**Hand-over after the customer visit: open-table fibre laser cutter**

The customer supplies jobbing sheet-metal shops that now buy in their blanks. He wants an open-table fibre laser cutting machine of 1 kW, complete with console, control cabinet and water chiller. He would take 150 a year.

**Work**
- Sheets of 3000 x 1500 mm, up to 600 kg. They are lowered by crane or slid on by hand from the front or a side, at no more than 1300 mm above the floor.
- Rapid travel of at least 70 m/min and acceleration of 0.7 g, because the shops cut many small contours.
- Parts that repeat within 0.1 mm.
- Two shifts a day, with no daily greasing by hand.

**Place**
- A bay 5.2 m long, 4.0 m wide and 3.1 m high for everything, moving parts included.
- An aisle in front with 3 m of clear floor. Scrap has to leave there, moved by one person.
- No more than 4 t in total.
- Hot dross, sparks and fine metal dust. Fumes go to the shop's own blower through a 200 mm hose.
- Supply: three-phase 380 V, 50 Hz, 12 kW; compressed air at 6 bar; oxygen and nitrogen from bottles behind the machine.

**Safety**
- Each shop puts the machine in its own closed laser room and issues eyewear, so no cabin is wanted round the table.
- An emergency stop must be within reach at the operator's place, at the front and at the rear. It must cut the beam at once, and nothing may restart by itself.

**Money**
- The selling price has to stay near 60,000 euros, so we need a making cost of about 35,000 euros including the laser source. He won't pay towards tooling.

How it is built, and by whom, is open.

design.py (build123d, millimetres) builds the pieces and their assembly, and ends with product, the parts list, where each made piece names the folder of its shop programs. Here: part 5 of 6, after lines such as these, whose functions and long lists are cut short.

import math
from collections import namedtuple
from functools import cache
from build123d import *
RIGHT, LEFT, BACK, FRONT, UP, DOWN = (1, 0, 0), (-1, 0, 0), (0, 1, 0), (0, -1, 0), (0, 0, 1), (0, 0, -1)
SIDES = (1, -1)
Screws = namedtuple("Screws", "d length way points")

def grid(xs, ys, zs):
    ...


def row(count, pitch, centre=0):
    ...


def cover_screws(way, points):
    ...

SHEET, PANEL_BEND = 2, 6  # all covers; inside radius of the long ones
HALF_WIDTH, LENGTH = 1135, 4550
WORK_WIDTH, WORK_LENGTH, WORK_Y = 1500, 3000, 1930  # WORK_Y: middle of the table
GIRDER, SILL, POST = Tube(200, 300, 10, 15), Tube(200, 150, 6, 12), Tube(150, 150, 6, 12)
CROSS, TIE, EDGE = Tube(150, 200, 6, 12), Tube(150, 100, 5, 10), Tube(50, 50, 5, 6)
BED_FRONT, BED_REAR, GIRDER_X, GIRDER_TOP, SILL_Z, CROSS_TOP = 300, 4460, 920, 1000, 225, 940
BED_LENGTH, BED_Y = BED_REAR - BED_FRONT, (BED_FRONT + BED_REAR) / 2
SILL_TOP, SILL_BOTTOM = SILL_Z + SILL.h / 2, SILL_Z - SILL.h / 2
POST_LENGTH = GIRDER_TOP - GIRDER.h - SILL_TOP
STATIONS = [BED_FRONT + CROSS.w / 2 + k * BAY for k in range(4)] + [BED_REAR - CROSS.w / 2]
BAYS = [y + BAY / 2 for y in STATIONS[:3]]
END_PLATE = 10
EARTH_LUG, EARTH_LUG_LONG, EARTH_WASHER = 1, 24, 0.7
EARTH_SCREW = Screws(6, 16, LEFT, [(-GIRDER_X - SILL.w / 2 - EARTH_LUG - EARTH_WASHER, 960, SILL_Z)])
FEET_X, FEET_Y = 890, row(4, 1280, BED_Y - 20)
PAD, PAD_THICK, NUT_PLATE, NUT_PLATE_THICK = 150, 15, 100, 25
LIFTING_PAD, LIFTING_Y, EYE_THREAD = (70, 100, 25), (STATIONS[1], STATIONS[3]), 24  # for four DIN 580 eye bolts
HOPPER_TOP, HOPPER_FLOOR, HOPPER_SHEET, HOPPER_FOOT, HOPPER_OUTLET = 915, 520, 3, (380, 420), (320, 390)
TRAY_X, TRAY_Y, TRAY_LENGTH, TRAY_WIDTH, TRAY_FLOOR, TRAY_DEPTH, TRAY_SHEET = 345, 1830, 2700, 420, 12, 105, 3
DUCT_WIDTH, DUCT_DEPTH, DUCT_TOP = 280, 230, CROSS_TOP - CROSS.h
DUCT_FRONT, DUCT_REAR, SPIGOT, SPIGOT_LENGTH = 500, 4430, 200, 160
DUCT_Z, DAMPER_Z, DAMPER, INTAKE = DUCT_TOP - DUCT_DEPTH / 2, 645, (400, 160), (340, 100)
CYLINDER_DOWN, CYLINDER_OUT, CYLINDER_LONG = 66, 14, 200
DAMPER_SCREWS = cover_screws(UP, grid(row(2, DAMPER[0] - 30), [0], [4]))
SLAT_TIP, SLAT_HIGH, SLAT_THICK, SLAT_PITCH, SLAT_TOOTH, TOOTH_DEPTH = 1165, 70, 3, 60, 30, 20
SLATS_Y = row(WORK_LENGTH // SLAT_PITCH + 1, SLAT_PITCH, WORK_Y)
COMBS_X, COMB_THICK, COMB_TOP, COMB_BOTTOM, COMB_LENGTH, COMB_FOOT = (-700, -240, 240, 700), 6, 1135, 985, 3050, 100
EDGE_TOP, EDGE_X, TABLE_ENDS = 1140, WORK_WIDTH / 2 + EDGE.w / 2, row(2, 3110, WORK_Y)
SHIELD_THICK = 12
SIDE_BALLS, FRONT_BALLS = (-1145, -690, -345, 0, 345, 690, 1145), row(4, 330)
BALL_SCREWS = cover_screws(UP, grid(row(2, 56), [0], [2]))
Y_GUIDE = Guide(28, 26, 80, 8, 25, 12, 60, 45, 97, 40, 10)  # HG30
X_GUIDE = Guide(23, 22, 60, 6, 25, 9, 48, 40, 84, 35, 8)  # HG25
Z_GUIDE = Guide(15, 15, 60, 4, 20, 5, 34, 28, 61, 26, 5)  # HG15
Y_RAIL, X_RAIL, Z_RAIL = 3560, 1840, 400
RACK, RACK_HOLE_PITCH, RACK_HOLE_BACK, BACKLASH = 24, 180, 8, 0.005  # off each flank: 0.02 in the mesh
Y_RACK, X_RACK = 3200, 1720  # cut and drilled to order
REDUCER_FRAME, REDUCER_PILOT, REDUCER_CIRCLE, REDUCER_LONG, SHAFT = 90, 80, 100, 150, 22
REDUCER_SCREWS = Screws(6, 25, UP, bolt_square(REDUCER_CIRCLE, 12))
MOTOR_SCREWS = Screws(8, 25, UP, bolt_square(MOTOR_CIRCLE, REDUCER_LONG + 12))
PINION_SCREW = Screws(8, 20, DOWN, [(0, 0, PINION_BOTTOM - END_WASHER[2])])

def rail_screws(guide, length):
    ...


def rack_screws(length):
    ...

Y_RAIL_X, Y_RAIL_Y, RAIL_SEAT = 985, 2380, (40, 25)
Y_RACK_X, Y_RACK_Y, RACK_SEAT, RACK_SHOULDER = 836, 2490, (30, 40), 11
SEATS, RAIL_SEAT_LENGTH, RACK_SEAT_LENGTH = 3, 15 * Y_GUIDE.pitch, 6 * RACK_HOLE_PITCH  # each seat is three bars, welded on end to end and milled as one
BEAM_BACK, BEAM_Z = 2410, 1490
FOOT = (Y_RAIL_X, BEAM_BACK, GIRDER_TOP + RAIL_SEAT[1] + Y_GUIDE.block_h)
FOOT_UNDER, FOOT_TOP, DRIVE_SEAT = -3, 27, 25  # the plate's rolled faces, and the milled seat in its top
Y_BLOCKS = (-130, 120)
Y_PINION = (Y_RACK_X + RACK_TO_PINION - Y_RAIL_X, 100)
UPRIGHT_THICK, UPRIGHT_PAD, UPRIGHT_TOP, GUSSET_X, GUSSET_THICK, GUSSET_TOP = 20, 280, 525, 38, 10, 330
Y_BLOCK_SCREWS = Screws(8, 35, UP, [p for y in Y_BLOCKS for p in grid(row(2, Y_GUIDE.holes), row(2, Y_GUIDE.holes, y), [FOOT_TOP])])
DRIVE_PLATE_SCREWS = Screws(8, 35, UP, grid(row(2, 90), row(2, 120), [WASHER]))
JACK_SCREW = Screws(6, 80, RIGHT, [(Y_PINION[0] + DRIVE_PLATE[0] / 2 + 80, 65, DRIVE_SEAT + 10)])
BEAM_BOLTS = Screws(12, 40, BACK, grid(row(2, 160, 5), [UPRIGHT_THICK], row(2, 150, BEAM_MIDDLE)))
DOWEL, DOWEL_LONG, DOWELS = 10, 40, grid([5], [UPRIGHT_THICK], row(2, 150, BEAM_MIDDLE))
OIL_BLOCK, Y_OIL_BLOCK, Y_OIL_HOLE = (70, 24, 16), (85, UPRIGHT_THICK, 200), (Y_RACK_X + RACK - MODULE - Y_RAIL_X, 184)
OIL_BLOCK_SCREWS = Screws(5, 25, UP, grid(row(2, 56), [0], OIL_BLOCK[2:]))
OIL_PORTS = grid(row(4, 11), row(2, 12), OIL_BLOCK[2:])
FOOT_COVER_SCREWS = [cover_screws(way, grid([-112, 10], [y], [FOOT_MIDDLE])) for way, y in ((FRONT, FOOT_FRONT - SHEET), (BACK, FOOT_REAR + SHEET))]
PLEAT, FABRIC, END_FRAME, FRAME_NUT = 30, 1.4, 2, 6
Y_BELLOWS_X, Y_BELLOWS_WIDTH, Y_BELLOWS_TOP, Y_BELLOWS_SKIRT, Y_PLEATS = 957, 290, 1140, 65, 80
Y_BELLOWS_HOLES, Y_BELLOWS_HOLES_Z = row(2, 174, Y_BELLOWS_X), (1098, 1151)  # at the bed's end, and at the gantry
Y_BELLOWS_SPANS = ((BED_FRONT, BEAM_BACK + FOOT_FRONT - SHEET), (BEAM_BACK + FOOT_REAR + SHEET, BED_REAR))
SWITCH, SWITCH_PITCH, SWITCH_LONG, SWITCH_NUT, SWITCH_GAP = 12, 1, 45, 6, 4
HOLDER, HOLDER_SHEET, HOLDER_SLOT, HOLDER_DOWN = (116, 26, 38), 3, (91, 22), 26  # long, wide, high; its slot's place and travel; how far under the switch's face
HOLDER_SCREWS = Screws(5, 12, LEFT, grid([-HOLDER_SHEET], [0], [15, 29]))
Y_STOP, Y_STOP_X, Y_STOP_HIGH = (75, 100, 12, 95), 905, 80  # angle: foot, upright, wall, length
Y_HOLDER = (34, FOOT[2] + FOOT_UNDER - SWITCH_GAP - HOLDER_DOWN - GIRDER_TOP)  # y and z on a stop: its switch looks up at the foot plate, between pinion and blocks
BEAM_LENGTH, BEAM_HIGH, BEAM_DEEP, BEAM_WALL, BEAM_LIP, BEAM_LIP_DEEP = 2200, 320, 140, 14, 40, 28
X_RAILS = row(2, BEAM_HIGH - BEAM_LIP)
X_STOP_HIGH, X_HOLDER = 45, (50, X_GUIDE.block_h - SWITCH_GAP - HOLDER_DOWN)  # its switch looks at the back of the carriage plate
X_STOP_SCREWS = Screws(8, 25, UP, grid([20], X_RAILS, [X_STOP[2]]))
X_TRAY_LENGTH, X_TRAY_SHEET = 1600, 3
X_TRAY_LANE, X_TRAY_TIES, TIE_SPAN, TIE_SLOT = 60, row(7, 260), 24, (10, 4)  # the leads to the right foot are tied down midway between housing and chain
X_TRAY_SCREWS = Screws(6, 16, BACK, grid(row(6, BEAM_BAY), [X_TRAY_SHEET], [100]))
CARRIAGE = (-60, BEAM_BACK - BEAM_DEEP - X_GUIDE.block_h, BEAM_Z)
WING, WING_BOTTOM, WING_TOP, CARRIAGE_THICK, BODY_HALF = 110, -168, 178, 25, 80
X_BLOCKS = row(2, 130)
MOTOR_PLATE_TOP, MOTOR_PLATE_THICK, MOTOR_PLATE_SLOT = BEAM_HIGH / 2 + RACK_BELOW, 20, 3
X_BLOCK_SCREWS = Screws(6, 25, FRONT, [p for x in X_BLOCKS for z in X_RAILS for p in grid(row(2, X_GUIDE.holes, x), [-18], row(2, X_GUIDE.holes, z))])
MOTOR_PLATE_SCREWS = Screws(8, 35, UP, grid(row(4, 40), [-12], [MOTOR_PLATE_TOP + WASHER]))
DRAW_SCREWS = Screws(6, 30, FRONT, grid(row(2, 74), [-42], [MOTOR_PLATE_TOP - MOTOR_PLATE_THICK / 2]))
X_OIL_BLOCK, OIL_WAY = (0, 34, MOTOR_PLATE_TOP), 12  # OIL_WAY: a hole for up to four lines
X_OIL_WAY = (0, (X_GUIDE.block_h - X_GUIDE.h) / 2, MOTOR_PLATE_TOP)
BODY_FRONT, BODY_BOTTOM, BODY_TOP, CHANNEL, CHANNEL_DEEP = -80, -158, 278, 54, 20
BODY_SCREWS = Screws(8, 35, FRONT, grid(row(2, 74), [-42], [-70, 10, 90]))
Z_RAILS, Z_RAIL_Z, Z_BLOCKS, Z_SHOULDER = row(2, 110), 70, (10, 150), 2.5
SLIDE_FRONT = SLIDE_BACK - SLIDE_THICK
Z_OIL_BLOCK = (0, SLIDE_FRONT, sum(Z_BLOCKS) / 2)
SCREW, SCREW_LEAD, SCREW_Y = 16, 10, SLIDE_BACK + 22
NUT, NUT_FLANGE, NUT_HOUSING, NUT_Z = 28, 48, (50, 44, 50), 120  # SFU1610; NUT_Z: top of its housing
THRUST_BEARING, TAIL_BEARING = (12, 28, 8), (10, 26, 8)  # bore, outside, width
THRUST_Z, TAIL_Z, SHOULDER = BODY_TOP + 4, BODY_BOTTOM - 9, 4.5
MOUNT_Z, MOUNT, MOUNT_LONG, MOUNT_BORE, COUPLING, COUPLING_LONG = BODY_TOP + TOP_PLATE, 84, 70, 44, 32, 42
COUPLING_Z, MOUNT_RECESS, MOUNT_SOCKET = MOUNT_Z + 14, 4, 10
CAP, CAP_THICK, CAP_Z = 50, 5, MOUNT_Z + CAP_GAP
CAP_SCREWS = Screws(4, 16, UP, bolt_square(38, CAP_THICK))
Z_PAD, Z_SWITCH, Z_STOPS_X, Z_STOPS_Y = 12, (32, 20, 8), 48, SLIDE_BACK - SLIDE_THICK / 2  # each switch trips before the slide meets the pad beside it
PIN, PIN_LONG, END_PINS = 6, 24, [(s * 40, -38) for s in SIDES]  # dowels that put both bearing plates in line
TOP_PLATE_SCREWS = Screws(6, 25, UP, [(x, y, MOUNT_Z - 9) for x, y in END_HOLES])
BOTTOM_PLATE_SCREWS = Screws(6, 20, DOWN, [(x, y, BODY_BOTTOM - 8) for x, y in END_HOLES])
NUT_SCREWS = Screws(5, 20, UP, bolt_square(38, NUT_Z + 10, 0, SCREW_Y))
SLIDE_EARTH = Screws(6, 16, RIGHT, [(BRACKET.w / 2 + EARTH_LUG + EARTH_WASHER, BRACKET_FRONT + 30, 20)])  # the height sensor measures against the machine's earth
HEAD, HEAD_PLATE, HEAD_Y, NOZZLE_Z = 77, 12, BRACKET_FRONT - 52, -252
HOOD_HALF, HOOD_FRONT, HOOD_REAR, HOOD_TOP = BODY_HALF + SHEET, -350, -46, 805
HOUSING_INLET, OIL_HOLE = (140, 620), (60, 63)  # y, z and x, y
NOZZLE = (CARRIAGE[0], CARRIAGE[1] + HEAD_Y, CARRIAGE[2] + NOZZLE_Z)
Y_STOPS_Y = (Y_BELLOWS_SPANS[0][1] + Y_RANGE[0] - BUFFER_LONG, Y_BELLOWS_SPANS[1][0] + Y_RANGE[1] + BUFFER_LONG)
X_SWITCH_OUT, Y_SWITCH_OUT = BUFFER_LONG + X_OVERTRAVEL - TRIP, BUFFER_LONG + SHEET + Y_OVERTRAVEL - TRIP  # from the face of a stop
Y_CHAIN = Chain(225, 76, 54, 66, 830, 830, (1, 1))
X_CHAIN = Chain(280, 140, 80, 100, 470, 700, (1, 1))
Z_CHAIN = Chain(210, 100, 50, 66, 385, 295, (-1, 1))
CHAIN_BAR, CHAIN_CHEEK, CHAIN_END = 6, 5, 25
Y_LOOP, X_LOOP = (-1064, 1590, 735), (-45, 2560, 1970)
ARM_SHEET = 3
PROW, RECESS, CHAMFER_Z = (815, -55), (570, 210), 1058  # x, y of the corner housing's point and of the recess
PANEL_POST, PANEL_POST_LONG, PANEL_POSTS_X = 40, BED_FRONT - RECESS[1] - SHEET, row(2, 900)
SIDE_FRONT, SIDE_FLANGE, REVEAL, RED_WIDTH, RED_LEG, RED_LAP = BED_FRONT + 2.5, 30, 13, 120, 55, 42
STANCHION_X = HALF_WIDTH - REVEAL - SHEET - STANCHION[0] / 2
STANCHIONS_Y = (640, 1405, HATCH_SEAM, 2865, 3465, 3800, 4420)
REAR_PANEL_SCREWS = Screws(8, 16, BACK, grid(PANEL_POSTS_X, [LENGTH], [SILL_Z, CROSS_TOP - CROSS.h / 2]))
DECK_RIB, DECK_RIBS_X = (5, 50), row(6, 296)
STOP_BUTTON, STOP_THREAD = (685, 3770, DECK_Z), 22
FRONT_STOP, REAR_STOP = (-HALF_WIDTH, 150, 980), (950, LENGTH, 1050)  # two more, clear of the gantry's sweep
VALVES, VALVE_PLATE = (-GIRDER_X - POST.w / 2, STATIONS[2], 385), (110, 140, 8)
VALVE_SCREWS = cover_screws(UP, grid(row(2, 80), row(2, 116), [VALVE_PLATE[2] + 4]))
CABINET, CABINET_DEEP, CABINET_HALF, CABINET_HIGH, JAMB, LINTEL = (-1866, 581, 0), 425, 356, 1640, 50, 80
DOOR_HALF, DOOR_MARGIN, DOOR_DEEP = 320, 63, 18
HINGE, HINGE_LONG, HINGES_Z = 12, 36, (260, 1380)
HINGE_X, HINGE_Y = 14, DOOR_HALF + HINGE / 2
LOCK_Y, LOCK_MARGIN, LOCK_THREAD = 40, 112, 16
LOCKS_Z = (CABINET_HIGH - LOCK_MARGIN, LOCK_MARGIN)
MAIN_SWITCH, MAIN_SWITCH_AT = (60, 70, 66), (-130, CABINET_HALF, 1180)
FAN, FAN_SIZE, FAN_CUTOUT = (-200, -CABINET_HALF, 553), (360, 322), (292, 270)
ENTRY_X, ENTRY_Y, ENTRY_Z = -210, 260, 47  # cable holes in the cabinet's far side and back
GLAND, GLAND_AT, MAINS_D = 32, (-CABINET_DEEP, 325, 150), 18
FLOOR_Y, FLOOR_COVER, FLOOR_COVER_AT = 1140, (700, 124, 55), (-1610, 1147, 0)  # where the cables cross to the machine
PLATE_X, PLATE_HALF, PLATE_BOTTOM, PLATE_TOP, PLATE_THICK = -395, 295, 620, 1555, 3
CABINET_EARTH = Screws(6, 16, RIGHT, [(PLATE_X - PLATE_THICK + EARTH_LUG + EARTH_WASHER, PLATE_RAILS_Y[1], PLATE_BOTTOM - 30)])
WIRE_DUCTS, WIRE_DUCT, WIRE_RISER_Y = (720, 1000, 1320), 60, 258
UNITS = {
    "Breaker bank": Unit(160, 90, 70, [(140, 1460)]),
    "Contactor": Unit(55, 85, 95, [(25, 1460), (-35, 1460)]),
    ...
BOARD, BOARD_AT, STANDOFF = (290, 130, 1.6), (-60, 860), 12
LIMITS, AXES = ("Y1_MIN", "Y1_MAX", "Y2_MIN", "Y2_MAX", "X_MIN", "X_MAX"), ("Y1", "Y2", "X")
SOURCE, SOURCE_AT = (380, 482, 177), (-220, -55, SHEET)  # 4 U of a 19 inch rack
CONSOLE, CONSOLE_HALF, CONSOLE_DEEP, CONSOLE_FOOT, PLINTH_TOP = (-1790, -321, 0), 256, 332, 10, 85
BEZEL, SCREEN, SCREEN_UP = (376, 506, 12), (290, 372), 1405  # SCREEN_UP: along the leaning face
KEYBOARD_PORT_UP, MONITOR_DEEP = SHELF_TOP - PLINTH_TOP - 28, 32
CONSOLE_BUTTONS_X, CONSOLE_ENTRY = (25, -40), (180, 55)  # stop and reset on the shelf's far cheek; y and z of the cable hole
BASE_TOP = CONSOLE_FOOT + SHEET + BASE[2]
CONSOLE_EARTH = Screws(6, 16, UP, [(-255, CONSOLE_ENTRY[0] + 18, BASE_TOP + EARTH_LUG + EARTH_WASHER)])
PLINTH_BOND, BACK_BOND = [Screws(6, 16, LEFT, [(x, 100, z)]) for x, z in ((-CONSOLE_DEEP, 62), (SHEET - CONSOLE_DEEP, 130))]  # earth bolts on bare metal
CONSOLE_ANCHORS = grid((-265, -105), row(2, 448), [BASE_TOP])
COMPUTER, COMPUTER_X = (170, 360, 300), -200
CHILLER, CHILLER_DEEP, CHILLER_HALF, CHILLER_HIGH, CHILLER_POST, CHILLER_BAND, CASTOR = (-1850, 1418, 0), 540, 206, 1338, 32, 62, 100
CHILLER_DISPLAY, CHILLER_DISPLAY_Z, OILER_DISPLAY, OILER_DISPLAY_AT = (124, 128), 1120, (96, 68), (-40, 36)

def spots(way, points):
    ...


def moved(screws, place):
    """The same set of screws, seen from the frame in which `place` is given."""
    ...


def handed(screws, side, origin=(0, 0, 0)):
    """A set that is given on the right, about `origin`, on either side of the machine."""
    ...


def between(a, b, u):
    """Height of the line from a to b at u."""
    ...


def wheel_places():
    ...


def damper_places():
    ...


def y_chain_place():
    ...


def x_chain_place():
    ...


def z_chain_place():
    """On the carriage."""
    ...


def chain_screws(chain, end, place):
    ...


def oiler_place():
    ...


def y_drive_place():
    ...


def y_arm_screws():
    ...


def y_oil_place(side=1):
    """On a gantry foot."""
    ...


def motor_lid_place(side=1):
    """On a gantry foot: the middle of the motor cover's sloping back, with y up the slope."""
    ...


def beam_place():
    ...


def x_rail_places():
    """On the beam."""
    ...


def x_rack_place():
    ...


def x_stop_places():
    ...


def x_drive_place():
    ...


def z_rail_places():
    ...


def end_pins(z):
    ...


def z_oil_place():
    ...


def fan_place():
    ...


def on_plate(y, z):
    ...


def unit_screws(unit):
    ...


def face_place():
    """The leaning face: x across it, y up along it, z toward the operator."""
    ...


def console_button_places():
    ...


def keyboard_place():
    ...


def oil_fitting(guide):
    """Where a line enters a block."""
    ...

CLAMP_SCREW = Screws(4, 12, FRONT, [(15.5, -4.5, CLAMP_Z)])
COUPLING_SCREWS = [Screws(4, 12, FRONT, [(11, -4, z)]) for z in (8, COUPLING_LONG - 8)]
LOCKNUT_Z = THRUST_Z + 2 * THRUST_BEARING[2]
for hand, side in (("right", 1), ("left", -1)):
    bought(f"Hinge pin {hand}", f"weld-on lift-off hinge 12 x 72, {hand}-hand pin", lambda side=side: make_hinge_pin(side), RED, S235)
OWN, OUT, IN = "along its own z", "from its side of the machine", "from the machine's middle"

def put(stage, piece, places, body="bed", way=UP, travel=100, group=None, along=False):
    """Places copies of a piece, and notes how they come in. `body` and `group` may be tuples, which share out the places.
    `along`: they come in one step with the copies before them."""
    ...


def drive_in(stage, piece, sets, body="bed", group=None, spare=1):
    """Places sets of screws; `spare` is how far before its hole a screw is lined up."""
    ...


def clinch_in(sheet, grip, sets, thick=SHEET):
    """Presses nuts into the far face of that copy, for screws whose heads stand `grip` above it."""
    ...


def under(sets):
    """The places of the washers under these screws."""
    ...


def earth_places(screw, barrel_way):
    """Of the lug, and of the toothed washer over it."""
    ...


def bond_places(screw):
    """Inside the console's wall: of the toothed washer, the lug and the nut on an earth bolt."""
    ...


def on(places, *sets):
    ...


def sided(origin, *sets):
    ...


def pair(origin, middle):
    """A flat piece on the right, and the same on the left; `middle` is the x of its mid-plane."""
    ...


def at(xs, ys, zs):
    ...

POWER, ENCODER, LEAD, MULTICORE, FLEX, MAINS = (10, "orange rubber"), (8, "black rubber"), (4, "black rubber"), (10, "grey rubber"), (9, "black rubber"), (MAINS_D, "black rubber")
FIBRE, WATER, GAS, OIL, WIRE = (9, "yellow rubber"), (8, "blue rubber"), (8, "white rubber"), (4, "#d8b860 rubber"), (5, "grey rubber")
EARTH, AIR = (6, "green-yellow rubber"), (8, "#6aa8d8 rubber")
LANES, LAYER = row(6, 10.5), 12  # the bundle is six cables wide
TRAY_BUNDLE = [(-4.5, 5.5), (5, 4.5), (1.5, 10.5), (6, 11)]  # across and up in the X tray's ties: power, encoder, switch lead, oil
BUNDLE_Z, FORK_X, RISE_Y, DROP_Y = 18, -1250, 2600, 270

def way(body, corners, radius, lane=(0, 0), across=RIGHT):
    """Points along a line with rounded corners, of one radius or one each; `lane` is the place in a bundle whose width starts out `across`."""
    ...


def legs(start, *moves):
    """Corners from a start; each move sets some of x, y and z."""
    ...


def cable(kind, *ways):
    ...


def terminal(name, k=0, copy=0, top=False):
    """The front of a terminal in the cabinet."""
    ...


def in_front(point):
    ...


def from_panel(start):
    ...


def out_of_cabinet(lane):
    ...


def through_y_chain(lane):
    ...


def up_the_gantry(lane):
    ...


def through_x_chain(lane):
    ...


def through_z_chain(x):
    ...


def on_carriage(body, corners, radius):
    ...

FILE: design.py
def oil_lines():
    """From the oiler to a block on each upright, on the carriage and on the slide; from these to all twelve guide blocks, the three racks and the ball nut."""
    ports = lambda place: [(place * Pos(p)).position for p in OIL_PORTS]
    right, left = [ports(Pos(s * FOOT[0], *FOOT[1:]) * y_oil_place(s)) for s in SIDES]
    on_plate, on_slide, lane = ports(Pos(X_OIL_BLOCK)), ports(z_oil_place()), (LANES[5], LAYER)
    oiler_back = (oiler_place() * Pos(-40, -50, -110)).position
    result = [
        cable(OIL, way("bed", legs(oiler_back, dict(y=RECESS[1]), dict(z=SILL_BOTTOM + 3), dict(x=Y_LOOP[0] - 15), dict(y=RISE_Y), dict(z=SILL_Z)), 25),
              through_y_chain(lane), [("gantry", left[2], Vector(FRONT))]),
        cable(OIL, [("gantry", left[3], Vector(BACK))], up_the_gantry((LANES[3], -LAYER)), way("gantry", over_the_beam(3, dict(z=BEAM_Z), dict(x=right[5].X, z=right[5].Z), dict(y=right[5].Y)), 15)),
        cable(OIL, [("gantry", left[5], Vector(BACK))], up_the_gantry(lane), through_x_chain(lane),
              on_carriage("carriage", legs((-40, HOUSING_INLET[0] - 20, HOUSING_INLET[1] + 20), dict(x=BODY_HALF - 7), dict(z=MOTOR_PLATE_TOP + 100), dict(y=on_plate[4].Y),
                                           dict(x=on_plate[4].X, z=MOTOR_PLATE_TOP + 80), dict(z=on_plate[4].Z)), 15)),
        cable(OIL, on_carriage("carriage", legs(on_plate[0], dict(z=MOTOR_PLATE_TOP + 70), dict(x=-40, y=5, z=MOTOR_PLATE_TOP + 110), dict(z=660)), 15), through_z_chain(-40),
              on_carriage("slide", legs((-40, HEAD_Y, 560), dict(z=520), dict(x=-52, z=480), dict(y=SLIDE_FRONT - 70, z=300), dict(z=on_slide[3].Z), dict(x=on_slide[3].X), dict(y=on_slide[3].Y)), 15))]
    for side, port in zip(SIDES, (right, left)):
        for k, y in enumerate(Y_BLOCKS):
            tip = BEAM_BACK + y - math.copysign(oil_fitting(Y_GUIDE).X, y), FOOT[2] - Y_GUIDE.block_h + oil_fitting(Y_GUIDE).Z
            result.append(cable(OIL, way("gantry", legs(port[6 * k], dict(y=port[0].Y + 11 + 5 * k), dict(z=tip[1]), dict(x=side * Y_RAIL_X), dict(y=tip[0])), 11)))
        result.append(cable(OIL, way("gantry", legs(port[4], dict(y=port[0].Y + 22), dict(z=FOOT[2] + 110), dict(x=side * (Y_RAIL_X + 125)), dict(y=BEAM_BACK + Y_OIL_HOLE[1]),
                                                    dict(x=side * (Y_RAIL_X + Y_OIL_HOLE[0])), dict(z=FOOT[2] + FOOT_UNDER - 1)), 12)))
    for port, side, z in zip(on_plate[1::2], (-1, -1, 1, 1), X_RAILS + X_RAILS[::-1]):  # X blocks, through the motor plate
        y, tip = X_OIL_WAY[1] + math.copysign(2.1, z), side * (X_BLOCKS[1] - oil_fitting(X_GUIDE).X)
        result.append(cable(OIL, on_carriage("carriage", legs(port, dict(z=port.Z + (16 if z > 0 else 24)), dict(x=side * 2.1, y=y), dict(z=z), dict(x=tip)), 12)))
    result.append(cable(OIL, on_carriage("carriage", legs(on_plate[6], dict(z=MOTOR_PLATE_TOP + 45), dict(x=OIL_HOLE[0], y=OIL_HOLE[1]), dict(z=BEAM_HIGH / 2 + RACK + 2.5)), 12)))
    behind = BODY_FRONT - oil_fitting(Z_GUIDE).Z
    for port, x, z in zip(on_slide[:2] + on_slide[6:], sorted(Z_RAILS * 2), Z_BLOCKS * 2):  # Z blocks, through the slide
        up = math.copysign(1, z - Z_OIL_BLOCK[2])
        result.append(cable(OIL, on_carriage("slide", legs(port, dict(y=port.Y - 14), dict(x=x, z=Z_OIL_BLOCK[2] + 2.5 * up), dict(y=behind), dict(z=z - up * oil_fitting(Z_GUIDE).X)), 12)))
    rim = math.sqrt((NUT_FLANGE / 2) ** 2 - (behind - SCREW_Y) ** 2)
    result.append(cable(OIL, on_carriage("slide", legs(on_slide[5], dict(y=on_slide[5].Y - 22), dict(x=Z_RAILS[1] - 3.5, z=Z_OIL_BLOCK[2]), dict(y=behind), dict(x=31), dict(z=NUT_Z + 5), dict(x=rim)), 10)))
    return result

def over_the_beam(k, *moves):
    across, up = TRAY_BUNDLE[k]
    return legs((X_LOOP[0] - X_CHAIN.fixed - 50, BEAM_BACK + X_TRAY_LANE + across, X_LOOP[2] - X_CHAIN.radius - X_CHAIN.h / 2 + up), dict(x=up - Y_LOOP[0]), *moves)


CHILLER_PORTS_X = CHILLER[0] - CHILLER_DEEP - 70


def from_chiller(y):
    return legs(Vector(CHILLER) + (SHEET - CHILLER_DEEP, y, 300), dict(x=CHILLER_PORTS_X), dict(z=4))


def bed_cables():
    """Those that end on the bed: they lie on top of the bundle as far as the machine."""
    def branch(kind, k, start, *moves, radius=25):
        lane = (between((0, LANES[0]), (1, LANES[1]), k), -2 * LAYER)
        return cable(kind, from_panel(start), out_of_cabinet(lane), way("bed", legs((Y_LOOP[0] + 55, FLOOR_Y - lane[0], BUNDLE_Z + 2 * LAYER), *moves), radius))

    lie = lambda x: [dict(x=x - 70, z=4), dict(x=x)]
    tail, result = GIRDER_TOP + Y_HOLDER[1] + HOLDER_DOWN - SWITCH_LONG, []
    for name, side, end, k in zip(LIMITS, (1, 1, -1, -1), (0, 1, 0, 1), (2.5, 0.5, 5, 0)):  # Y limits; those of the right side cross the floor behind the trays
        inward, rise = SIDES[end], (530, 4190)[end]
        crossing = [dict(y=STATIONS[3] + 10 * end), dict(x=760)] * (side > 0)
        result.append(branch(LEAD, k, terminal("Terminal board", name), *lie(-760 + 10 * end + 40 * (side + 1)), *crossing, dict(y=rise), dict(x=side * (GIRDER_X + GIRDER.w / 2 + 20)), dict(z=GIRDER_TOP + 3),
                             dict(x=side * (Y_STOP_X + Y_STOP[3] / 2 + 6)), dict(y=Y_STOPS_Y[end] + 40 * inward), dict(x=side * (Y_STOP_X + Y_HOLDER[0]), y=Y_STOPS_Y[end] + inward * Y_SWITCH_OUT),
                             dict(z=tail), radius=14))
    valve_coil, oiler_back = Vector(VALVES) + (-65, 24, -39), (oiler_place() * Pos(40, 60, -70)).position
    result.append(branch(WIRE, 1, terminal("Terminal board", "GAS"), *lie(-780), dict(y=valve_coil.Y), dict(y=valve_coil.Y, x=-960), dict(x=valve_coil.X, z=70), dict(z=valve_coil.Z)))
    result.append(branch(LEAD, 4, terminal("Terminal board", "OILER"), *lie(-740), dict(y=600), dict(z=SILL_BOTTOM + 3), dict(y=RECESS[1] + 40), dict(x=oiler_back.X), dict(z=oiler_back.Z), dict(y=oiler_back.Y)))
    deck_stop, front_stop, rear_stop = Vector(STOP_BUTTON) + (0, 0, -45), Vector(FRONT_STOP) + (45, 0, 0), Vector(REAR_STOP) + (0, -45, 0)  # the stop buttons lie in series
    result.append(branch(WIRE, 2, terminal("Safety relay"), *lie(-700), dict(y=deck_stop.Y), dict(x=deck_stop.X), dict(z=deck_stop.Z)))
    result.append(cable(WIRE, way("bed", legs(deck_stop + (0, 8, 0), dict(z=rear_stop.Z), dict(x=780), dict(y=rear_stop.Y - 24), dict(x=rear_stop.X), dict(y=rear_stop.Y)), 15)))
    result.append(branch(WIRE, 4.5, terminal("Safety relay", 1), *lie(-730), dict(y=600), dict(z=SILL_BOTTOM + 3), dict(y=RECESS[1] + 50), dict(x=front_stop.X + 40), dict(z=front_stop.Z),
                         dict(y=front_stop.Y), dict(x=front_stop.X)))
    for kind, out, beyond in ((WIRE, -4.5, 0), (AIR, 4.5, 30)):  # wire and air go from damper to damper: forward on the left, under the duct, and back on the right
        x, z, ys = DUCT_WIDTH / 2 + CYLINDER_OUT + out, DAMPER_Z - CYLINDER_DOWN, [y for bay in BAYS for y in row(2, CYLINDER_LONG, bay)]
        rising = [dict(y=ys[-1] + 250 + beyond), dict(x=-x), dict(z=z), dict(y=ys[-1])]
        if kind == WIRE:
            result.append(branch(WIRE, 3, terminal("Terminal board", "DAMPERS"), *lie(-720), *rising))
        else:  # from the shop's compressed air, 6 bar
            result.append(cable(AIR, way("bed", legs((-640, LENGTH + 200, 4), *rising), 25)))
        result += [cable(kind, way("bed", [(s * x, y, z) for y in ys[k:k + 2]], 0)) for s in SIDES for k in (1, 3)]
        result.append(cable(kind, way("bed", legs((-x, ys[0], z), dict(y=ys[0] - 200 - beyond), dict(z=DUCT_TOP - DUCT_DEPTH - 30), dict(x=x), dict(z=z), dict(y=ys[0])), 25)))
    lane, lug = (LANES[5], LAYER), Vector(EARTH_SCREW.points[0]) + (-2, 0, -EARTH_LUG_LONG)  # the bed's earth wire
    result.append(cable(EARTH, from_panel(terminal("Breaker bank", 4)), out_of_cabinet(lane),
                        way("bed", legs((FORK_X + 20, FLOOR_Y - lane[0], BUNDLE_Z - LAYER), dict(x=FORK_X + 50), dict(x=FORK_X + 120, y=lug.Y), dict(x=lug.X), dict(z=lug.Z)), 30)))
    for side in SIDES:  # oxygen and nitrogen, from the bottles behind the machine
        inlet = Vector(VALVES) + (-33, 30 * side - 10, -48)
        result.append(cable(GAS, way("bed", legs(inlet, dict(z=110), dict(x=-995 + 6 * side, z=50), dict(z=4), dict(y=LENGTH + 200)), 25)))
    return result


def cabinet_cables():
    def through_back(start, k, z):
        """From a terminal down the cabinet's rear corner, and out to the floor behind it."""
        y = CABINET[1] + ENTRY_Y + 20 * k
        return legs(start, dict(x=in_front(start) + 120 * (WIRE_DUCTS[1] < start.Z < WIRE_DUCTS[2])), dict(y=y), dict(z=z), dict(x=CABINET[0] - CABINET_DEEP - 20), dict(x=CHILLER_PORTS_X + 50, z=8))

    def in_ducts(a, b, k):
        duct = lambda p: min(WIRE_DUCTS, key=lambda z: abs(z - p.Z)) + 6 * (k % 5 - 2)
        x, y = CABINET[0] + PLATE_X + 14 + 6 * (k // 5), CABINET[1] + WIRE_RISER_Y + 6 * (k % 5 - 2)
        there, back = [legs(p, dict(x=in_front(p) - 30), dict(z=duct(p)), dict(x=x)) for p in (a, b)]
        return cable(WIRE, way("bed", there + [(x, y, duct(p)) for p in (a, b) if duct(a) != duct(b)] + back[::-1], 15))

    board, drives = lambda port: terminal("Terminal board", port), [("Servo drive", k) for k in range(3)] + [("Z servo drive", 0)]
    relay = terminal("Safety relay", 1)
    wires = [(terminal("Breaker bank", 3), terminal("Contactor", 1)), (terminal("Contactor", 0), terminal("Contactor", 1, 1)),
             (terminal("Breaker bank", 0), terminal("Mains filter", 1)), (terminal("Mains filter", 0), terminal("Power supply", 4)),
             (terminal("Power supply", 0), terminal("Safety relay")), (terminal("Power supply", 1), board("SUPPLY")), (terminal("Power supply", 3), terminal("Height controller", 0, top=True)),
             (terminal("Power supply", 2), terminal("Z servo drive", 1, top=True)), (relay, board("STOP")),
             (board("HEIGHT"), terminal("Height controller", 5)), (terminal("Height controller", 1), terminal("Z servo drive", 1))]
    wires += [(relay, terminal("Contactor", 2, copy)) for copy in (0, 1)]  # coil and mirror contact
    wires += [(terminal("Contactor", 0, 1), terminal(name, (3, 3, 3, 0)[k], copy, True)) for k, (name, copy) in enumerate(drives)]
    wires += [(relay, terminal(name, 1, copy, True)) for name, copy in drives]  # STO
    wires += [(board(axis), terminal("Servo drive", 1, copy)) for copy, axis in enumerate(AXES)]
    wires += [(terminal("Safety relay"), terminal("Door terminals"))]  # the interlock, on its way to the source
    result = [in_ducts(a, b, k) for k, (a, b) in enumerate(wires)]

    start, gland = terminal("Breaker bank", 7, top=True), Vector(CABINET) + GLAND_AT
    line, load = [Vector(CABINET) + MAIN_SWITCH_AT + (0, -SHEET - MAIN_SWITCH[2] / 2, s * MAIN_SWITCH[1] / 2) for s in (-1, 1)]
    result.append(cable(MAINS, way("bed", legs(line, dict(y=gland.Y, z=gland.Z), dict(x=gland.X - 90), dict(x=gland.X - 230, z=MAINS_D / 2), dict(x=gland.X - 600)), 55)))
    result.append(cable(MAINS, way("bed", legs(load, dict(z=start.Z), dict(y=start.Y), dict(x=start.X)), 55)))
    lug = Vector(CABINET) + CABINET_EARTH.points[0] + (2, -EARTH_LUG_LONG, 0)
    result.append(cable(EARTH, from_panel(terminal("Breaker bank", 4)), way("bed", legs((lug.X + 190, lug.Y - 100, lug.Z + 60), dict(z=lug.Z), dict(x=lug.X), dict(y=lug.Y)), 30)))
    chiller_power = from_chiller(-140)
    result.append(cable(FLEX, way("bed", through_back(terminal("Breaker bank", 6), 1.5, ENTRY_Z + 12) + [(CHILLER_PORTS_X, CABINET[1] + ENTRY_Y + 30, 8)] + chiller_power[::-1], 27)))
    source_side = lambda x, z: Vector(CABINET) + SOURCE_AT + (x, SOURCE[1] / 2 - 20, z)
    for k in (0, 1):  # cooling water for the source
        y = CABINET[1] + ENTRY_Y - 35 + 10 * k
        result.append(cable(WATER, way("bed", legs(source_side(-150 + 20 * k, ENTRY_Z + 12), dict(y=y), dict(x=CHILLER_PORTS_X + 60), dict(x=CHILLER_PORTS_X, z=12))
                                       + from_chiller(-60 + 40 * k)[::-1], 24)))
    y = CABINET[1] + ENTRY_Y - 15  # the chiller's flow switch, in the source's interlock
    result.append(cable(WIRE, way("bed", legs(source_side(-110, ENTRY_Z + 12), dict(y=y), dict(x=CHILLER_PORTS_X + 60), dict(x=CHILLER_PORTS_X, z=12)) + from_chiller(-100)[::-1], 24)))
    for kind, start, x in ((FLEX, terminal("Breaker bank", 5), 120), (WIRE, board("SOURCE"), 90), (WIRE, terminal("Door terminals", 1), 150)):  # the source's supply, its signals, and its interlock
        end = source_side(x, 120)
        result.append(cable(kind, way("bed", legs(start, dict(x=end.X), dict(y=end.Y + 70), dict(z=end.Z), dict(y=end.Y)), 30)))
    fan, start = Vector(CABINET) + FAN + (0, 70, 0), terminal("Breaker bank", 1, top=True)
    result.append(cable(WIRE, way("bed", legs(start, dict(x=fan.X + 40), dict(y=fan.Y + 50), dict(z=fan.Z), dict(x=fan.X), dict(y=fan.Y)), 18)))

    computer_back, computer_top = Vector(CONSOLE) + (COMPUTER_X - COMPUTER[0] / 2, *CONSOLE_ENTRY), Vector(CONSOLE) + (COMPUTER_X, 0, BASE_TOP + COMPUTER[2])
    stop, reset = [(Pos(CONSOLE) * place * Pos(0, 0, -45)).position for place in console_button_places()]
    lug = Vector(CONSOLE) + CONSOLE_EARTH.points[0] + (-EARTH_LUG_LONG, 0, 2)
    for k, (kind, start, inside) in enumerate((
            (FLEX, terminal("Breaker bank", 2), [computer_back + (0, -20, 0)]), (MULTICORE, board("CARD"), [computer_back + (0, -9, 0)]),
            (WIRE, terminal("Safety relay", top=True), legs(stop, dict(y=CONSOLE[1] + 15), dict(x=computer_top.X), dict(y=computer_back.Y + 5),
                                                            dict(x=computer_back.X - 12, z=computer_top.Z + 100), dict(z=computer_back.Z))),
            (WIRE, terminal("Height controller", 4), [computer_back + (0, -14, 14), computer_back + (-24, 12, 0)]),
            (EARTH, terminal("Breaker bank", 4), legs(lug, dict(x=lug.X - 12), dict(x=lug.X - 42, z=computer_back.Z))))):
        corners = through_back(start, 0.6 * k - 0.7, ENTRY_Z - 12)
        lying = legs((CHILLER_PORTS_X + 14 * k - 30, corners[-1].Y, 8), dict(y=inside[-1].Y), dict(x=computer_back.X - 200), dict(x=computer_back.X - 100, z=computer_back.Z))
        result.append(cable(kind, way("bed", corners + lying + inside[::-1], 3 * kind[0])))
    result.append(cable(LEAD, way("bed", legs(reset, dict(y=reset.Y - 40), dict(x=stop.X - 6), dict(y=stop.Y)), 15)))
    for k, bolt in enumerate((PLINTH_BOND, BACK_BOND)):  # from the base's earth screw to the shell and to the back
        end = (bond_places(bolt)[1] * Pos(EARTH_LUG_LONG, 0, 3)).position
        result.append(cable(EARTH, way("bed", legs(lug, dict(x=end.X + 20 + 7 * k), dict(y=end.Y - 60, z=end.Z - 15), dict(x=end.X, y=end.Y - 90, z=end.Z + 25), dict(y=end.Y - 45, z=end.Z), dict(y=end.Y)), 10)))
    on_face = lambda up, out: (Pos(CONSOLE) * face_place() * Pos(0, up, out)).position
    result.append(cable(FLEX, way("bed", [on_face(SCREEN_UP - 120, -MONITOR_DEEP), on_face(SCREEN_UP - 120, -100), computer_top + (-40, 0, 200), computer_top + (-40, 0, 0)], 30)))
    keyboard_back = (Pos(CONSOLE) * keyboard_place() * Pos(0, 0, -18)).position
    result.append(cable(LEAD, way("bed", legs(keyboard_back, dict(z=keyboard_back.Z - 14), dict(x=computer_top.X + 20), dict(z=computer_top.Z)), 12)))
    return result


if __name__ == "__main__":
    home, carriage, cabinet, console, chiller = [Pos()], [Pos(CARRIAGE)], [Pos(CABINET)], [Pos(CONSOLE)], [Pos(CHILLER)]
    mirrored = lambda x: [s * x for s in SIDES]
    across = Rot(0, 0, 90)
    girders, feet_x = mirrored(GIRDER_X), mirrored(FEET_X)
    end_plates = [Pos(s * GIRDER_X, y, 0) * Rot(0, 0, 90 - 90 * s) for y in (BED_FRONT - END_PLATE / 2, BED_REAR + END_PLATE / 2) for s in SIDES]
    y_rails = [Pos(x, Y_RAIL_Y, GIRDER_TOP + RAIL_SEAT[1]) * across for x in mirrored(Y_RAIL_X)]
    facing = lambda offset: Rot(0, 0, 180 * (offset > 0))  # the oil fittings of two blocks on a rail look at each other
    y_blocks, Y_BLOCKS_IN = lambda y: [rail * Pos(BEAM_BACK + y - Y_RAIL_Y, 0, 0) * facing(y) for rail in y_rails], Y_RAIL_Y + Y_RAIL / 2 + Y_GUIDE.block_l - BEAM_BACK
    y_racks = [Pos(s * Y_RACK_X, Y_RACK_Y, GIRDER_TOP + RACK_SEAT[1]) * Rot(0, 0, -90 * s) for s in SIDES]
    y_stops = [Pos(x, y, GIRDER_TOP) * Rot(0, 0, turn) for y, turn in zip(Y_STOPS_Y, (-90, 90)) for x in mirrored(Y_STOP_X)]
    x_stops = [beam_place() * place for place in x_stop_places()]
    buffers = lambda stops, z: [stop * Pos(0, 0, z) * Rot(0, -90, 0) for stop in stops]
    y_holders, x_holders = [stop * Pos(0, s * Y_HOLDER[0], Y_HOLDER[1]) for stop, s in zip(y_stops, (1, -1, -1, 1))], [stop * Pos(0, *X_HOLDER) for stop in x_stops]
    switches = lambda holders, out: [holder * Pos(-out, 0, HOLDER_DOWN) for holder in holders]
    switch_nuts = lambda holders, out: [holder * Pos(-out, 0, z) * Rot(turn, 0, 0) for z, turn in ((HOLDER_SHEET, 0), (0, 180)) for holder in holders]
    y_switch_nuts, under_holder = switch_nuts(y_holders, Y_SWITCH_OUT), lambda s: [[0, 0, -20], [-45 * s, 0, 0], [0, 0, 150]]
    table_edges = [Pos(x, WORK_Y, EDGE_TOP - EDGE.h / 2) * across for x in mirrored(EDGE_X)]
    balls = at(FRONT_BALLS, TABLE_ENDS[:1], [EDGE_TOP]) + [edge * Pos(x, 0, EDGE.h / 2) for edge in table_edges for x in SIDE_BALLS]
    posts = spots(FRONT, grid(PANEL_POSTS_X, [RECESS[1] + SHEET], [SILL_Z])) + spots(BACK, [(x, y - SHEET, z) for x, y, z in REAR_PANEL_SCREWS.points])
    damper_screws = [place for s in on(damper_places(), DAMPER_SCREWS) for place in spots(s.way, s.points)]
    earth_screws = [EARTH_SCREW, moved(CABINET_EARTH, cabinet[0]), moved(CONSOLE_EARTH, console[0]), moved(SLIDE_EARTH, carriage[0])]
    lugs, lug_washers = zip(*[earth_places(screw, way) for screw, way in zip(earth_screws, (DOWN, FRONT, LEFT, UP))])
    trays = at(mirrored(TRAY_X), [TRAY_Y], [0])
    cross_caps = [Pos(0, y, 0) * across for y in STATIONS[:4]]
    wheels = [tray * place for tray in trays for place in wheel_places()]
    gland = cabinet[0] * Plane(GLAND_AT, z_dir=LEFT).location
    into_hopper = lambda s: [[s * 150, 0, 0], [0, 0, 650]]
    valves = [Plane(VALVES, x_dir=FRONT, z_dir=LEFT).location]
    side, side_plane = (HALF_WIDTH, 0, 0), -REVEAL - SHEET / 2
    right_side, left_side, right_foot, left_foot = [Pos(side)], [Pos(-HALF_WIDTH, 0, 0)], [Pos(FOOT)], [Pos(-FOOT[0], *FOOT[1:])]
    x_rails, x_rack = [beam_place() * place for place in x_rail_places()], [beam_place() * x_rack_place()]
    z_rails = [carriage[0] * place for place in z_rail_places()]
    y_drives = [Pos(s * (Y_RAIL_X + Y_PINION[0]), BEAM_BACK + Y_PINION[1], FOOT[2] + y_drive_place().position.Z) * Rot(0, 0, 90 - 90 * s) for s in SIDES]
    drives = y_drives + [carriage[0] * x_drive_place()]
    motors = [drive * Pos(0, 0, REDUCER_LONG) for drive in drives]
    screw_axis = carriage[0] * Pos(0, SCREW_Y, 0)
    on_screw = lambda *heights: [screw_axis * Pos(0, 0, z) for z in heights]
    z_ends = lambda x: [carriage[0] * Pos(x, Z_STOPS_Y, z) * Rot(turn, 0, 0) for z, turn in ((BODY_BOTTOM, 0), (BODY_TOP, 180))]
    head, face = [Pos(NOZZLE)], [console[0] * face_place()]
    buttons = [Pos(STOP_BUTTON), *[console[0] * place for place in console_button_places()], *spots(LEFT, [FRONT_STOP]), *spots(BACK, [REAR_STOP])]
    main_switch = [cabinet[0] * Plane(MAIN_SWITCH_AT, x_dir=LEFT, z_dir=BACK).location]
    bond_washers, bond_lugs, bond_nuts = zip(*[bond_places(bolt) for bolt in (PLINTH_BOND, BACK_BOND)])
    y_oil_blocks = [foot[0] * y_oil_place(s) for foot, s in zip((right_foot, left_foot), SIDES)]
    x_oil_block, z_oil_block = [carriage[0] * Pos(X_OIL_BLOCK)], [carriage[0] * z_oil_place()]
    motor_lids = [foot[0] * motor_lid_place(s) for foot, s in zip((right_foot, left_foot), SIDES)]
    hinges = [cabinet[0] * Pos(HINGE_X, s * HINGE_Y, z) for s in SIDES for z in HINGES_Z]
    locks = [cabinet[0] * Plane((DOOR_DEEP, s * LOCK_Y, z), x_dir=(0, s, 0), z_dir=RIGHT).location for s in SIDES for z in LOCKS_Z]
    anchors, into_console = lambda z: [console[0] * Pos(x, y, z) for x, y, _ in CONSOLE_ANCHORS], [[0, 0, 90], [-300, 0, 0]]
    unit = lambda name: [cabinet[0] * on_plate(*place) for place in UNITS[name].places]
    board = cabinet[0] * on_plate(*BOARD_AT)
    chiller_face = chiller[0] * Plane((-SHEET, 0, CHILLER_DISPLAY_Z), x_dir=BACK, z_dir=RIGHT).location
    bellows_row = lambda y, z: grid([s * x for s in SIDES for x in Y_BELLOWS_HOLES], [y], [z])
    bed_bellows_screws = [Screws(5, 16, way, bellows_row(y + way[1] * END_PLATE, Y_BELLOWS_HOLES_Z[0])) for y, way in ((BED_FRONT, FRONT), (BED_REAR, BACK))]
    foot_bellows_screws = [handed(cover_screws(way, grid(Y_BELLOWS_HOLES, [y + way[1] * END_FRAME], Y_BELLOWS_HOLES_Z[1:])), s)
                           for s in SIDES for y, way in ((Y_BELLOWS_SPANS[0][1], FRONT), (Y_BELLOWS_SPANS[1][0], BACK))]
    keyboard, computer, fan = [console[0] * keyboard_place()], [console[0] * Pos(COMPUTER_X, 0, BASE_TOP)], [cabinet[0] * fan_place()]
    on_face = lambda up, out: list((face_place() * Pos(0, up, out)).position - face_place().position)
    STUDS, FOOT_COVERS = tuple(f"levelling foot {k + 1}" for k in range(8)), ("right foot cover", "left foot cover")
    LOCKS, CHUTES = ("right upper lock", "right lower lock", "left upper lock", "left lower lock"), ("right chutes", "left chutes")
    FEET, DRIVES, ENDS, DOORS = ("right foot", "left foot"), ("right drive", "left drive", "X drive"), ("right end cover", "left end cover"), ("right door", "left door")
    JACKS, TRAYS = ("right jack screw", "left jack screw"), ("right tray", "left tray")
    y_chain, x_chain, z_chain = [[chain_screws(chain, end, place) for end in (0, 1)]
                                 for chain, place in ((Y_CHAIN, y_chain_place()), (X_CHAIN, x_chain_place()), (Z_CHAIN, carriage[0] * z_chain_place()))]
    unit_sets = [s for name in UNITS for s in on(unit(name), unit_screws(UNITS[name]))]
    CARRIERS, PINIONS, ROTORS = ("gantry", "gantry", "carriage"), ("Y1 pinion", "Y2 pinion", "X pinion"), ("Y1 rotor", "Y2 rotor", "X rotor")

    assembly = Compound(children=[
        *put(14, "Pleated bellows Y front", [Pos(x, BED_FRONT, Y_BELLOWS_TOP) * across for x in mirrored(Y_BELLOWS_X)]),  # Pleated bellows Y front
        *put(14, "Pleated bellows Y rear", [Pos(x, BED_REAR, Y_BELLOWS_TOP) * Rot(0, 0, -90) for x in mirrored(Y_BELLOWS_X)]),  # Pleated bellows Y rear
        *put(14, "Pleated bellows X right", [carriage[0] * Pos(HOOD_HALF, 0, 0)], "gantry", [[0, 0, 22], [0, -300, 0]]),  # Pleated bellows X right
        *put(14, "Pleated bellows X left", [carriage[0] * Pos(-HOOD_HALF, 0, 0)], "gantry", [[0, 0, 22], [0, -300, 0]]),  # Pleated bellows X left
        *put(3, "Closed energy chain Y", [y_chain_place()], travel=650),  # Closed energy chain Y
        *put(12, "Closed energy chain X", [x_chain_place()], "carriage", RIGHT, 1500),  # Closed energy chain X
        *put(12, "Closed energy chain Z", [carriage[0] * z_chain_place()], "carriage", UP, 200),  # Closed energy chain Z
        # The bed: welded, stress-relieved, milled on its seats in one set-up, and painted
        *put(1, "Sill", at(girders, [BED_Y], [SILL_Z])),  # Sill
        *put(1, "Tie", at([0], STATIONS, [SILL_Z]), travel=150),  # Tie
        *put(1, "Nut plate", at(feet_x, FEET_Y, [SILL_BOTTOM - NUT_PLATE_THICK]), way=DOWN, travel=30),  # Nut plate
        *put(1, "Post", at(girders, STATIONS, [SILL_TOP + POST_LENGTH / 2])),  # Post
        *put(1, "Girder", at(girders, [BED_Y], [GIRDER_TOP - GIRDER.h / 2])),  # Girder
        *put(1, "Cross member", at([0], STATIONS, [CROSS_TOP - CROSS.h / 2]), travel=280),  # Cross member
        *put(1, "End plate", end_plates, way=OUT, travel=320),  # End plate
        *put(1, "Rail seat", [rail * facing(s) * Pos(x, 0, 0) for rail, s in zip(y_rails, SIDES) for x in row(SEATS, RAIL_SEAT_LENGTH)]),  # Rail seat
        *put(1, "Rack seat", [rack * Pos(x, 0, 0) for rack in y_racks for x in row(SEATS, RACK_SEAT_LENGTH)]),  # Rack seat
        *put(1, "Y stop", y_stops),  # Y stop
        *put(1, "Lifting pad", at(girders, LIFTING_Y, [GIRDER_TOP])),  # Lifting pad
        *put(1, "Duct", home, group="duct"),  # Duct
        *clinch_in("Duct-1", 4, on(damper_places(), DAMPER_SCREWS)),  # Clinch nut
        *put(1, "Duct lid", home, travel=250, group="duct"),  # Duct lid
        *put(1, "Spigot", spots(BACK, [(0, DUCT_REAR + 2 * SHEET, DUCT_Z)]), way=BACK, group="duct"),  # Spigot
        *put(1, "Hopper", [Pos(0, y, HOPPER_FLOOR) * Rot(0, 0, turn) for turn in (0, 180) for y in BAYS], travel=520),  # Hopper
        *put(1, "Tray guide", trays, group=CHUTES),  # Tray guide
        *put(1, "Chute half", [Pos(x, y, 0) * Rot(0, 0, turn) for x in mirrored(TRAY_X) for y in BAYS for turn in (0, 180)], travel=400, group=CHUTES),  # Chute half
        *put(1, "Shield", at(mirrored((WORK_WIDTH + SHIELD_THICK) / 2), [WORK_Y], [CROSS_TOP])),  # Shield
        *put(1, "Table edge", table_edges),  # Table edge
        *put(1, "Table front", at([0], TABLE_ENDS[:1], [EDGE_TOP - EDGE.h / 2])),  # Table front
        *put(1, "Table rear", at([0], TABLE_ENDS[1:], [EDGE_TOP - EDGE.h / 2])),  # Table rear
        *put(1, "Deck rib", at(DECK_RIBS_X, [0], [0]), travel=220),  # Deck rib
        *put(1, "Panel post", posts, way=OWN),  # Panel post
        *put(1, "Valve plate", valves, way=LEFT),  # Valve plate
        *put(1, "Stanchion", [Pos(s * STANCHION_X, y, 0) * Rot(0, 0, 90 - 90 * s) for s in SIDES for y in STANCHIONS_Y], way=OUT),  # Stanchion
        *put(1, "Y chain tray", [Pos(Y_LOOP[0], 0, 0)], group="chain tray"),  # Y chain tray
        *clinch_in("Y chain tray-1", CHAIN_BAR, y_chain[1:], ARM_SHEET),  # Clinch nut
        *put(2, "Levelling stud", at(feet_x, FEET_Y, [PAD_THICK]), group=STUDS),  # Levelling stud
        *put(2, "Lock nut", at(feet_x, FEET_Y, [SILL_BOTTOM - NUT_PLATE_THICK - 21.5]), travel=60, group=STUDS),  # Lock nut
        *put(2, "Floor pad", at(feet_x, FEET_Y, [0]), way=DOWN, travel=20),  # Floor pad
        *put(2, "Earth lug", lugs[:1], way=OWN, travel=20),  # Earth lug
        *put(2, "Earth washer", lug_washers[:1], way=OWN, travel=20),  # Earth washer
        *drive_in(2, "Screw M6x16", earth_screws[:1]),  # Screw M6x16
        *put(2, "Damper", damper_places()[:3], way=into_hopper(1)),  # Damper
        *put(2, "Damper", damper_places()[3:], way=into_hopper(-1)),  # Damper
        *put(2, "Valve block", valves, way=LEFT),  # Valve block
        *drive_in(2, "Cover screw", on(valves, VALVE_SCREWS)),  # Cover screw
        *put(2, "Cover screw", damper_screws[:6], way=into_hopper(1)),  # Cover screw
        *put(2, "Cover screw", damper_screws[6:], way=into_hopper(-1)),  # Cover screw
        *put(2, "Cross cap", cross_caps[:1], way=[[0, 0, 25], [0, 150, 0], [0, 0, 250]]),  # Cross cap
        *put(2, "Cross cap", cross_caps[1:3], travel=250),  # Cross cap
        *put(2, "Cross cap", cross_caps[3:], way=[[0, 0, 25], [0, -150, 0], [0, 0, 250]]),  # Cross cap
        *put(2, "Duct cap", at([0], BAYS, [0]), travel=480),  # Duct cap
        *put(2, "Comb", at(COMBS_X, [WORK_Y], [0]), travel=220),  # Comb
        *put(2, "Slat", at([0], SLATS_Y, [SLAT_TIP - SLAT_HIGH]), travel=45),  # Slat
        *put(2, "Ball transfer", balls, travel=35),  # Ball transfer
        *drive_in(2, "Cover screw", on(balls, BALL_SCREWS)),  # Cover screw
        # Y guides and gantry feet
        *put(3, "Y rail", y_rails),  # Y rail
        *drive_in(3, "Screw M8x25", on(y_rails, rail_screws(Y_GUIDE, Y_RAIL))),  # Screw M8x25
        *put(3, "Y rack", y_racks),  # Y rack
        *drive_in(3, "Screw M6x30", on(y_racks, rack_screws(Y_RACK))),  # Screw M6x30
        *put(3, "Y block", y_blocks(Y_BLOCKS[0]), "gantry", [[0, Y_BLOCKS_IN - Y_BLOCKS[0], 0], [0, 0, 100]]),  # Y block
        *put(3, "Y block", y_blocks(Y_BLOCKS[1]), "gantry", [[0, Y_BLOCKS_IN - Y_BLOCKS[1], 0], [0, 0, 100]]),  # Y block
        *put(3, "Buffer", buffers(y_stops, Y_STOP_HIGH), way=OWN, travel=14),  # Buffer
        *put(3, "Switch holder", y_holders),  # Switch holder
        *drive_in(3, "Screw M5x12", on(y_holders, HOLDER_SCREWS)),  # Screw M5x12
        *put(3, "Limit switch", switches(y_holders, Y_SWITCH_OUT), way=OWN, travel=25),  # Limit switch
        *put(3, "Switch nut", y_switch_nuts[:4], travel=24),  # Switch nut
        *put(3, "Switch nut", y_switch_nuts[4::2], way=under_holder(1)),  # Switch nut
        *put(3, "Switch nut", y_switch_nuts[5::2], way=under_holder(-1)),  # Switch nut
        *put(4, "Foot plate right", right_foot, "gantry", group=FEET[0]),  # Foot plate right
        *put(4, "Foot plate left", left_foot, "gantry", group=FEET[1]),  # Foot plate left
        *put(4, "Foot upright right", right_foot, "gantry", group=FEET[0]),  # Foot upright right
        *put(4, "Foot upright left", left_foot, "gantry", group=FEET[1]),  # Foot upright left
        *put(4, "Foot gusset", pair(FOOT, GUSSET_X), "gantry", BACK, 200, FEET),  # Foot gusset
        *drive_in(4, "Screw M8x35", sided(FOOT, Y_BLOCK_SCREWS), "gantry"),  # Screw M8x35
        *put(4, "Drive plate", y_drives, "gantry", travel=520),  # Drive plate
        *put(4, "Washer", under(on(y_drives, DRIVE_PLATE_SCREWS)), "gantry", travel=10),  # Washer
        *drive_in(4, "Screw M8x35", on(y_drives, DRIVE_PLATE_SCREWS), "gantry"),  # Screw M8x35
        *drive_in(4, "Jack screw", sided(FOOT, JACK_SCREW), "gantry", JACKS),  # Jack screw
        *put(4, "Jack nut", [Plane((s * (Y_RAIL_X + GUSSET_X + GUSSET_THICK / 2), *screw.points[0][1:]), z_dir=screw.way).location for s, screw in zip(SIDES, sided(FOOT, JACK_SCREW))], "gantry", IN, 80, JACKS),  # Jack nut
        *put(4, "Oil block", y_oil_blocks, "gantry", BACK, 200),  # Oil block
        *drive_in(4, "Screw M5x25", on(y_oil_blocks, OIL_BLOCK_SCREWS), "gantry"),  # Screw M5x25
        *put(4, "Y chain arm", left_foot, "gantry", group="chain arm"),  # Y chain arm
        *clinch_in("Y chain arm-1", CHAIN_BAR, y_chain[:1], ARM_SHEET),  # Clinch nut
        *drive_in(4, "Screw M6x16", [handed(y_arm_screws(), -1, FOOT)], "gantry"),  # Screw M6x16
        *put(4, "Foot cover right", right_foot, "gantry", group=FOOT_COVERS[0]),  # Foot cover right
        *clinch_in("Foot cover right-1", END_FRAME, foot_bellows_screws[:2]),  # Clinch nut
        *put(4, "Foot cover left", left_foot, "gantry", group=FOOT_COVERS[1]),  # Foot cover left
        *clinch_in("Foot cover left-1", END_FRAME, foot_bellows_screws[2:]),  # Clinch nut

        *drive_in(4, "Cover screw", sided(FOOT, *FOOT_COVER_SCREWS), "gantry"),  # Cover screw
        # Beam and X guides
        *put(5, "Beam", [beam_place()], "gantry", FRONT),  # Beam
        *put(5, "Dowel", spots(BACK, [(x, y - DOWEL_LONG, z) for s in sided(FOOT, BEAM_BOLTS._replace(points=DOWELS)) for x, y, z in s.points]), "gantry", BACK, 45),  # Dowel
        *drive_in(5, "Screw M12x40", sided(FOOT, BEAM_BOLTS), "gantry"),  # Screw M12x40
        *put(5, "X rail", x_rails, "gantry", FRONT),  # X rail
        *drive_in(5, "Screw M6x25", on(x_rails, rail_screws(X_GUIDE, X_RAIL)), "gantry"),  # Screw M6x25
        *put(5, "X rack", x_rack, "gantry"),  # X rack
        *drive_in(5, "Screw M6x30", on(x_rack, rack_screws(X_RACK)), "gantry"),  # Screw M6x30
        *put(5, "X block", [rail * Pos(CARRIAGE[0] + x, 0, 0) * facing(x) for x in X_BLOCKS for rail in x_rails], "carriage", RIGHT, 1400),  # X block
        *put(5, "X stop", x_stops, "gantry", FRONT),  # X stop
        *drive_in(5, "Screw M8x25", on(x_stops, X_STOP_SCREWS), "gantry"),  # Screw M8x25
        *put(5, "Buffer", buffers(x_stops, X_STOP_HIGH), "gantry", OWN, 14),  # Buffer
        *put(5, "Switch holder", x_holders, "gantry", FRONT),  # Switch holder
        *drive_in(5, "Screw M5x12", on(x_holders, HOLDER_SCREWS), "gantry"),  # Screw M5x12
        *put(5, "Limit switch", switches(x_holders, X_SWITCH_OUT), "gantry", OWN, 25),  # Limit switch
        *put(5, "Switch nut", switch_nuts(x_holders, X_SWITCH_OUT), "gantry", OWN, 24),  # Switch nut
        *put(5, "X chain tray", [Pos(0, BEAM_BACK, BEAM_Z)], "gantry", group="beam tray"),  # X chain tray
        *clinch_in("X chain tray-1", CHAIN_BAR, x_chain[1:], X_TRAY_SHEET),  # Clinch nut
        *drive_in(5, "Screw M6x16", on([Pos(0, BEAM_BACK, BEAM_Z)], X_TRAY_SCREWS), "gantry"),  # Screw M6x16
        *put(6, "Carriage plate", carriage, "carriage", FRONT),  # Carriage plate
        *drive_in(6, "Screw M6x25", on(carriage, X_BLOCK_SCREWS), "carriage"),  # Screw M6x25
        *put(6, "Motor plate", carriage, "carriage"),  # Motor plate
        *put(6, "Washer", under(on(carriage, MOTOR_PLATE_SCREWS)), "carriage", travel=10),  # Washer
        *drive_in(6, "Screw M8x35", on(carriage, MOTOR_PLATE_SCREWS), "carriage"),  # Screw M8x35
        *put(6, "Oil block", x_oil_block, "carriage"),  # Oil block
        *drive_in(6, "Screw M5x25", on(x_oil_block, OIL_BLOCK_SCREWS), "carriage"),  # Screw M5x25
        # The three rack drives
        *put(7, "Reducer", drives, CARRIERS, group=DRIVES),  # Reducer
        *put(7, "Reducer adapter", drives, CARRIERS, group=DRIVES, along=True),  # Reducer adapter
        *put(7, "Reducer output", drives, PINIONS, group=DRIVES, along=True),  # Reducer output
        *put(7, "Reducer input", drives, ROTORS, group=DRIVES, along=True),  # Reducer input
        *put(7, "Screw M4x12", [place for s in on(drives, CLAMP_SCREW) for place in spots(s.way, s.points)], ROTORS, OWN, 70, DRIVES),  # Screw M4x12
        *put(7, "Pinion", drives, PINIONS, DOWN, 60, DRIVES),  # Pinion
        *put(7, "End washer", [drive * Pos(PINION_SCREW.points[0]) for drive in drives], PINIONS, DOWN, 10, DRIVES),  # End washer
        *drive_in(7, "Screw M8x20", on(drives, PINION_SCREW), PINIONS, DRIVES),  # Screw M8x20
        *drive_in(7, "Screw M6x25", on(drives, REDUCER_SCREWS), CARRIERS),  # Screw M6x25
        *put(7, "Y motor", motors[:2], "gantry", travel=280),  # Y motor
        *put(7, "Y rotor", motors[:2], ROTORS[:2], along=True),  # Y rotor
        *put(7, "X motor", motors[2:], "carriage"),  # X motor
        *put(7, "X rotor", motors[2:], "X rotor", along=True),  # X rotor
        *drive_in(7, "Screw M8x25", on(drives, MOTOR_SCREWS), CARRIERS),  # Screw M8x25
        # Z axis
        *put(8, "Z body", carriage, "carriage", FRONT),  # Z body
        *drive_in(8, "Screw M8x35", on(carriage, BODY_SCREWS), "carriage"),  # Screw M8x35
        *drive_in(8, "Screw M6x30", on(carriage, DRAW_SCREWS), "carriage", spare=40),  # Screw M6x30
        *put(8, "Z rail", z_rails, "carriage", FRONT),  # Z rail
        *drive_in(8, "Screw M4x20", on(z_rails, rail_screws(Z_GUIDE, Z_RAIL)), "carriage"),  # Screw M4x20
        *put(8, "Z block", [rail * Pos(z - Z_RAIL_Z, 0, 0) * facing(z - Z_RAIL_Z) for z in Z_BLOCKS for rail in z_rails], "slide", UP, 320),  # Z block
        *put(8, "Bottom plate", carriage, "carriage", FRONT, 120),  # Bottom plate
        *put(8, "Small dowel", [carriage[0] * Pos(p) for p in end_pins(BODY_BOTTOM - PIN_LONG / 2)], "carriage", DOWN, 30),  # Small dowel
        *drive_in(8, "Screw M6x20", on(carriage, BOTTOM_PLATE_SCREWS), "carriage", spare=15),  # Screw M6x20
        *put(8, "Tail bearing outer", on_screw(TAIL_Z), "carriage", UP, 450),  # Tail bearing outer
        *put(8, "Tail bearing inner", on_screw(TAIL_Z), "Z screw", along=True),  # Tail bearing inner
        *put(8, "Ball screw", [screw_axis], "Z screw", group="ball screw"),  # Ball screw
        *put(8, "Ball nut", [screw_axis], "slide", group="ball screw", along=True),  # Ball nut
        *put(8, "Nut housing", carriage, "slide", DOWN, 290, "ball screw"),  # Nut housing
        *drive_in(8, "Screw M5x20", on(carriage, NUT_SCREWS), "slide", "ball screw"),  # Screw M5x20
        *put(8, "Top plate", carriage, "carriage"),  # Top plate
        *put(8, "Small dowel", [carriage[0] * Pos(p) for p in end_pins(BODY_TOP - PIN_LONG / 2)], "carriage", UP, 36),  # Small dowel
        *drive_in(8, "Screw M6x25", on(carriage, TOP_PLATE_SCREWS), "carriage"),  # Screw M6x25
        *put(8, "Thrust bearing outer", on_screw(THRUST_Z), "carriage"),  # Thrust bearing outer
        *put(8, "Thrust bearing inner", on_screw(THRUST_Z), "Z screw", along=True),  # Thrust bearing inner
        *put(8, "Thrust bearing outer", on_screw(THRUST_Z + THRUST_BEARING[2]), "carriage"),  # Thrust bearing outer
        *put(8, "Thrust bearing inner", on_screw(THRUST_Z + THRUST_BEARING[2]), "Z screw", along=True),  # Thrust bearing inner
        *put(8, "Screw locknut", on_screw(LOCKNUT_Z), "Z screw", travel=35),  # Screw locknut
        *put(8, "Bearing cap", on_screw(CAP_Z), "carriage", travel=35),  # Bearing cap
        *drive_in(8, "Screw M4x16", on(on_screw(CAP_Z), CAP_SCREWS), "carriage"),  # Screw M4x16
        *put(8, "Motor mount", on_screw(MOUNT_Z), "carriage"),  # Motor mount
        *put(8, "Coupling", on_screw(COUPLING_Z), "Z screw", group="coupling"),  # Coupling
        *drive_in(8, "Screw M4x12", on(on_screw(COUPLING_Z), *COUPLING_SCREWS), "Z screw", "coupling"),  # Screw M4x12
